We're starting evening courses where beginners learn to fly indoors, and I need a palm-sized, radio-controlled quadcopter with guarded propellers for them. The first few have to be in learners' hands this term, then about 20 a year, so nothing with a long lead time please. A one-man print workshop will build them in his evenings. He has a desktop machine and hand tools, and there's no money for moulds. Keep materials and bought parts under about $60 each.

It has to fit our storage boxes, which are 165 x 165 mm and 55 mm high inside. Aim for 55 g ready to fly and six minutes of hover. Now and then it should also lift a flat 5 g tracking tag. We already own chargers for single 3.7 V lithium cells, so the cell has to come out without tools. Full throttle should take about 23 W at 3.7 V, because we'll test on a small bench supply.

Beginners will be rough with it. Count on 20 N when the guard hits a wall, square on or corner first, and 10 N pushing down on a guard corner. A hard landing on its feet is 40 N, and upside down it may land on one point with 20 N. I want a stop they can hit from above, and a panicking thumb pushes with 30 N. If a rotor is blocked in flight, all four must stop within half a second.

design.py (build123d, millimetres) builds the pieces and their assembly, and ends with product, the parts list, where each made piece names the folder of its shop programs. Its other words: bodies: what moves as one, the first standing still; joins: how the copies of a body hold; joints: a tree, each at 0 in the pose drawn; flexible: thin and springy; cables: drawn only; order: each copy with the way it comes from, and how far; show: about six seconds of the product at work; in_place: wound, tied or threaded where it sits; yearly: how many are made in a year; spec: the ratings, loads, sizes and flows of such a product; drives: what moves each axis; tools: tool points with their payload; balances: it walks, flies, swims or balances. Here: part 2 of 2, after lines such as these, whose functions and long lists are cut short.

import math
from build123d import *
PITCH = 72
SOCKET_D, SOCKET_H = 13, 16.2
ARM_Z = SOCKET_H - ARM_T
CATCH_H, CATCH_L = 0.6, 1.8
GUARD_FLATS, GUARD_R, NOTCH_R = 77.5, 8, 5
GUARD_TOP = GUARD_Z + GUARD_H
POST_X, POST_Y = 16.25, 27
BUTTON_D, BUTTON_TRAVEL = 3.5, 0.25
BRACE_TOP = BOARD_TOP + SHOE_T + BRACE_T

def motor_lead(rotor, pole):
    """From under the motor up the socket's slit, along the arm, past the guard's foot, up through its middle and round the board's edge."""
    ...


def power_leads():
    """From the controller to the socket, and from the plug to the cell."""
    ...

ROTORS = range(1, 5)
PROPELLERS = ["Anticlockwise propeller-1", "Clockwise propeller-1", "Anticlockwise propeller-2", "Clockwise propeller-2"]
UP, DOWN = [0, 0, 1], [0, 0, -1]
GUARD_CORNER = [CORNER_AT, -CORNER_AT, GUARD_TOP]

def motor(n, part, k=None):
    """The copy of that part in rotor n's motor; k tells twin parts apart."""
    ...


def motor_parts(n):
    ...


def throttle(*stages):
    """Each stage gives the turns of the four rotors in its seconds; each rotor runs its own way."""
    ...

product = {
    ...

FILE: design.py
    # 0.667 mN m per ampere, 0.54 ohm: 1.55 A and 0.25 N of thrust at 36,000 rpm, which takes 3.35 V. The peak is 4.5 A; at standstill a full cell drives 5.5 A.
    # With 56 milliohms in the supply and 60 in each motor's branch, the four give 1.16 N on a full cell, 0.96 N at 3.7 V and 0.89 N at 3.5 V.
    "drives": [{"joint": f"rotor {n}", "by": [motor(n, "can"), motor(n, "shaft")], "rated": 0.001, "peak": 0.003, "speed": 216000} for n in ROTORS],
    "tools": [{"on": "Frame-1", "at": [0, 0, ARM_Z], "payload_kg": 0.005}],  # there is no mount: a load is taped between the skids
    "balances": True,
    # Rails: VBAT, from the cell through the plug pair, the 20 AWG leads, J1 and the 20 A slow fuse F1, 3.7 V, 3.3 A in hover, up to 7.3 A at full throttle.
    #        All four motors at their peak take 18 A, and started together on a full cell 21 A for 50 ms; the cell gives 22.8 A, and its board and plug pass 30 A.
    #        +3V0, from U5, 60 mA, for processor U1, radio U4 and the lamp. +3V0A, from U6, 5 mA, for the sensors.
    # Motors 1 to 4: low-side MOSFETs Q1 to Q4 (15 A each) with flyback diodes and 20 milliohm shunts, pads J2 to J5, one pair of 28 AWG leads each, up to 1.8 A.
    # Every motor's plus lead (white on the anticlockwise ones, red on the clockwise) goes to VBAT; each then turns the way that its brushes trail.
    # Sensors: gyroscope and accelerometer U2 and barometer U3 on the board's I2C bus; cell voltage on PB1. No brakes or encoders.
    # Stop: button SW1 resets U1, and the gates' pull-downs then cut all four drives; pulling the plug isolates everything.
    # Jam: comparators U7 pull the same stop line when a motor's mean current passes 2.6 A, within 0.4 s of a rotor being blocked in flight.
    # The cell is taken out to be charged. Pairing, flight control and the cut-off on radio loss need firmware, which is not part of this design.
    # The motors' thin leads do not move in use, and bend tighter than three diameters round the board's edge.
    # The leads end lying on their pads; their bare ends are bent down through the holes and soldered
    "cables": [*[motor_lead(rotor, pole) for rotor in range(4) for pole in (0, 1)], *power_leads()],
    "order": [
        {"put": ["Frame-1"]},
        *[{"put": motor_parts(n), "from": UP, "travel": 20} for n in ROTORS],  # each motor is bought whole, and pressed in by its can
        {"put": ["Guard-1"], "from": UP, "travel": 15},
        {"put": [f"Foot screw-{n}" for n in (1, 2, 3, 4)], "from": DOWN, "travel": 15},
        {"put": PROPELLERS, "from": UP, "travel": 10},  # with the socket on the bench, so that its ledge backs the can's rear rim
        # The stack is built on the bench. The power leads are soldered to the bare board, and tied to the tray once the brace is on.
        {"group": "controller", "steps": [
            {"put": ["Controller-1"]},
            {"put": ["Switch body-1", "Switch button-1"], "from": UP, "travel": 10},
            {"put": ["Service socket-1"], "from": DOWN, "travel": 10}]},
        {"group": "stack", "steps": [
            {"put": ["Tray-1"]},
            {"put": ["Board pad-1"], "from": UP, "travel": 10},
            {"put": ["@controller"], "from": UP, "travel": 15},
            {"put": ["Brace-1"], "from": UP, "travel": 10},
            {"put": [f"Brace screw-{n}" for n in (1, 2, 3, 4)], "from": UP, "travel": 15},
            {"put": ["Cable tie-1"], "in_place": "tied"}]},
        # The power socket drops through the guard's open middle as the stack comes down. The motors' leads are then soldered to their pads, beside the brace.
        {"put": ["@stack"], "from": UP, "travel": 20},
        {"put": ["Tray screw-1", "Tray screw-2"], "from": UP, "travel": 20},
        {"put": ["Cell pad-1"], "path": [[0, 0, -1], [0, -35, 0]]},
        {"put": ["Cell-1", "Cell nose-1"], "path": [[0, 0, CATCH_H + 0.1], [0, -50, 0]]},
        # The socket comes with the controller's leads and the plug with the cell; they are mated last
        {"put": ["Power socket-1", "Cell plug-1"], "from": [0, -1, 0], "travel": 60},
    ],
    "show": [
        {"move": {"button": BUTTON_TRAVEL}, "seconds": 0.2},
        {"move": {"button": 0}, "light": True, "seconds": 0.2},
        *throttle(((1, 1, 1, 1), 0.8), ((4, 4, 4, 4), 1.2), ((2, 2, 4, 4), 1), ((4, 2, 2, 4), 1), ((4, 2, 4, 2), 1), ((1, 1, 1, 1), 0.8)),
    ],
    "spec": {
        "size": [PITCH + GUARD_FLATS, PITCH + GUARD_FLATS, 51], "grams": 55, "volts": 3.7, "watts": 23, "run_hours": 0.1,
        "loads": [
            *[{"on": motor(n, "can"), "newtons": 0.3, "way": UP} for n in ROTORS],  # full thrust
            {"on": "Guard-1", "newtons": 20, "way": [0, 1, 0], "at": [PITCH / 2, -(PITCH + GUARD_FLATS) / 2, GUARD_TOP]},  # bumping a wall
            {"on": "Guard-1", "newtons": 20, "way": [-1, 1, 0], "at": GUARD_CORNER},  # the same, corner first
            {"on": "Guard-1", "newtons": 10, "way": DOWN, "at": GUARD_CORNER},  # a finger, or a fall onto a corner
            {"on": "Brace-1", "newtons": 20, "way": DOWN, "at": [POST_X, POST_Y, BRACE_TOP]},  # landing upside down on one screw
            {"on": "Frame-1", "newtons": 40, "way": DOWN, "at": [0, 0, SOCKET_H]},  # a hard landing; beyond this the skids bear it
            {"on": "Switch body-1", "newtons": 30, "way": DOWN},  # a thumb on the button
        ],
    },
}
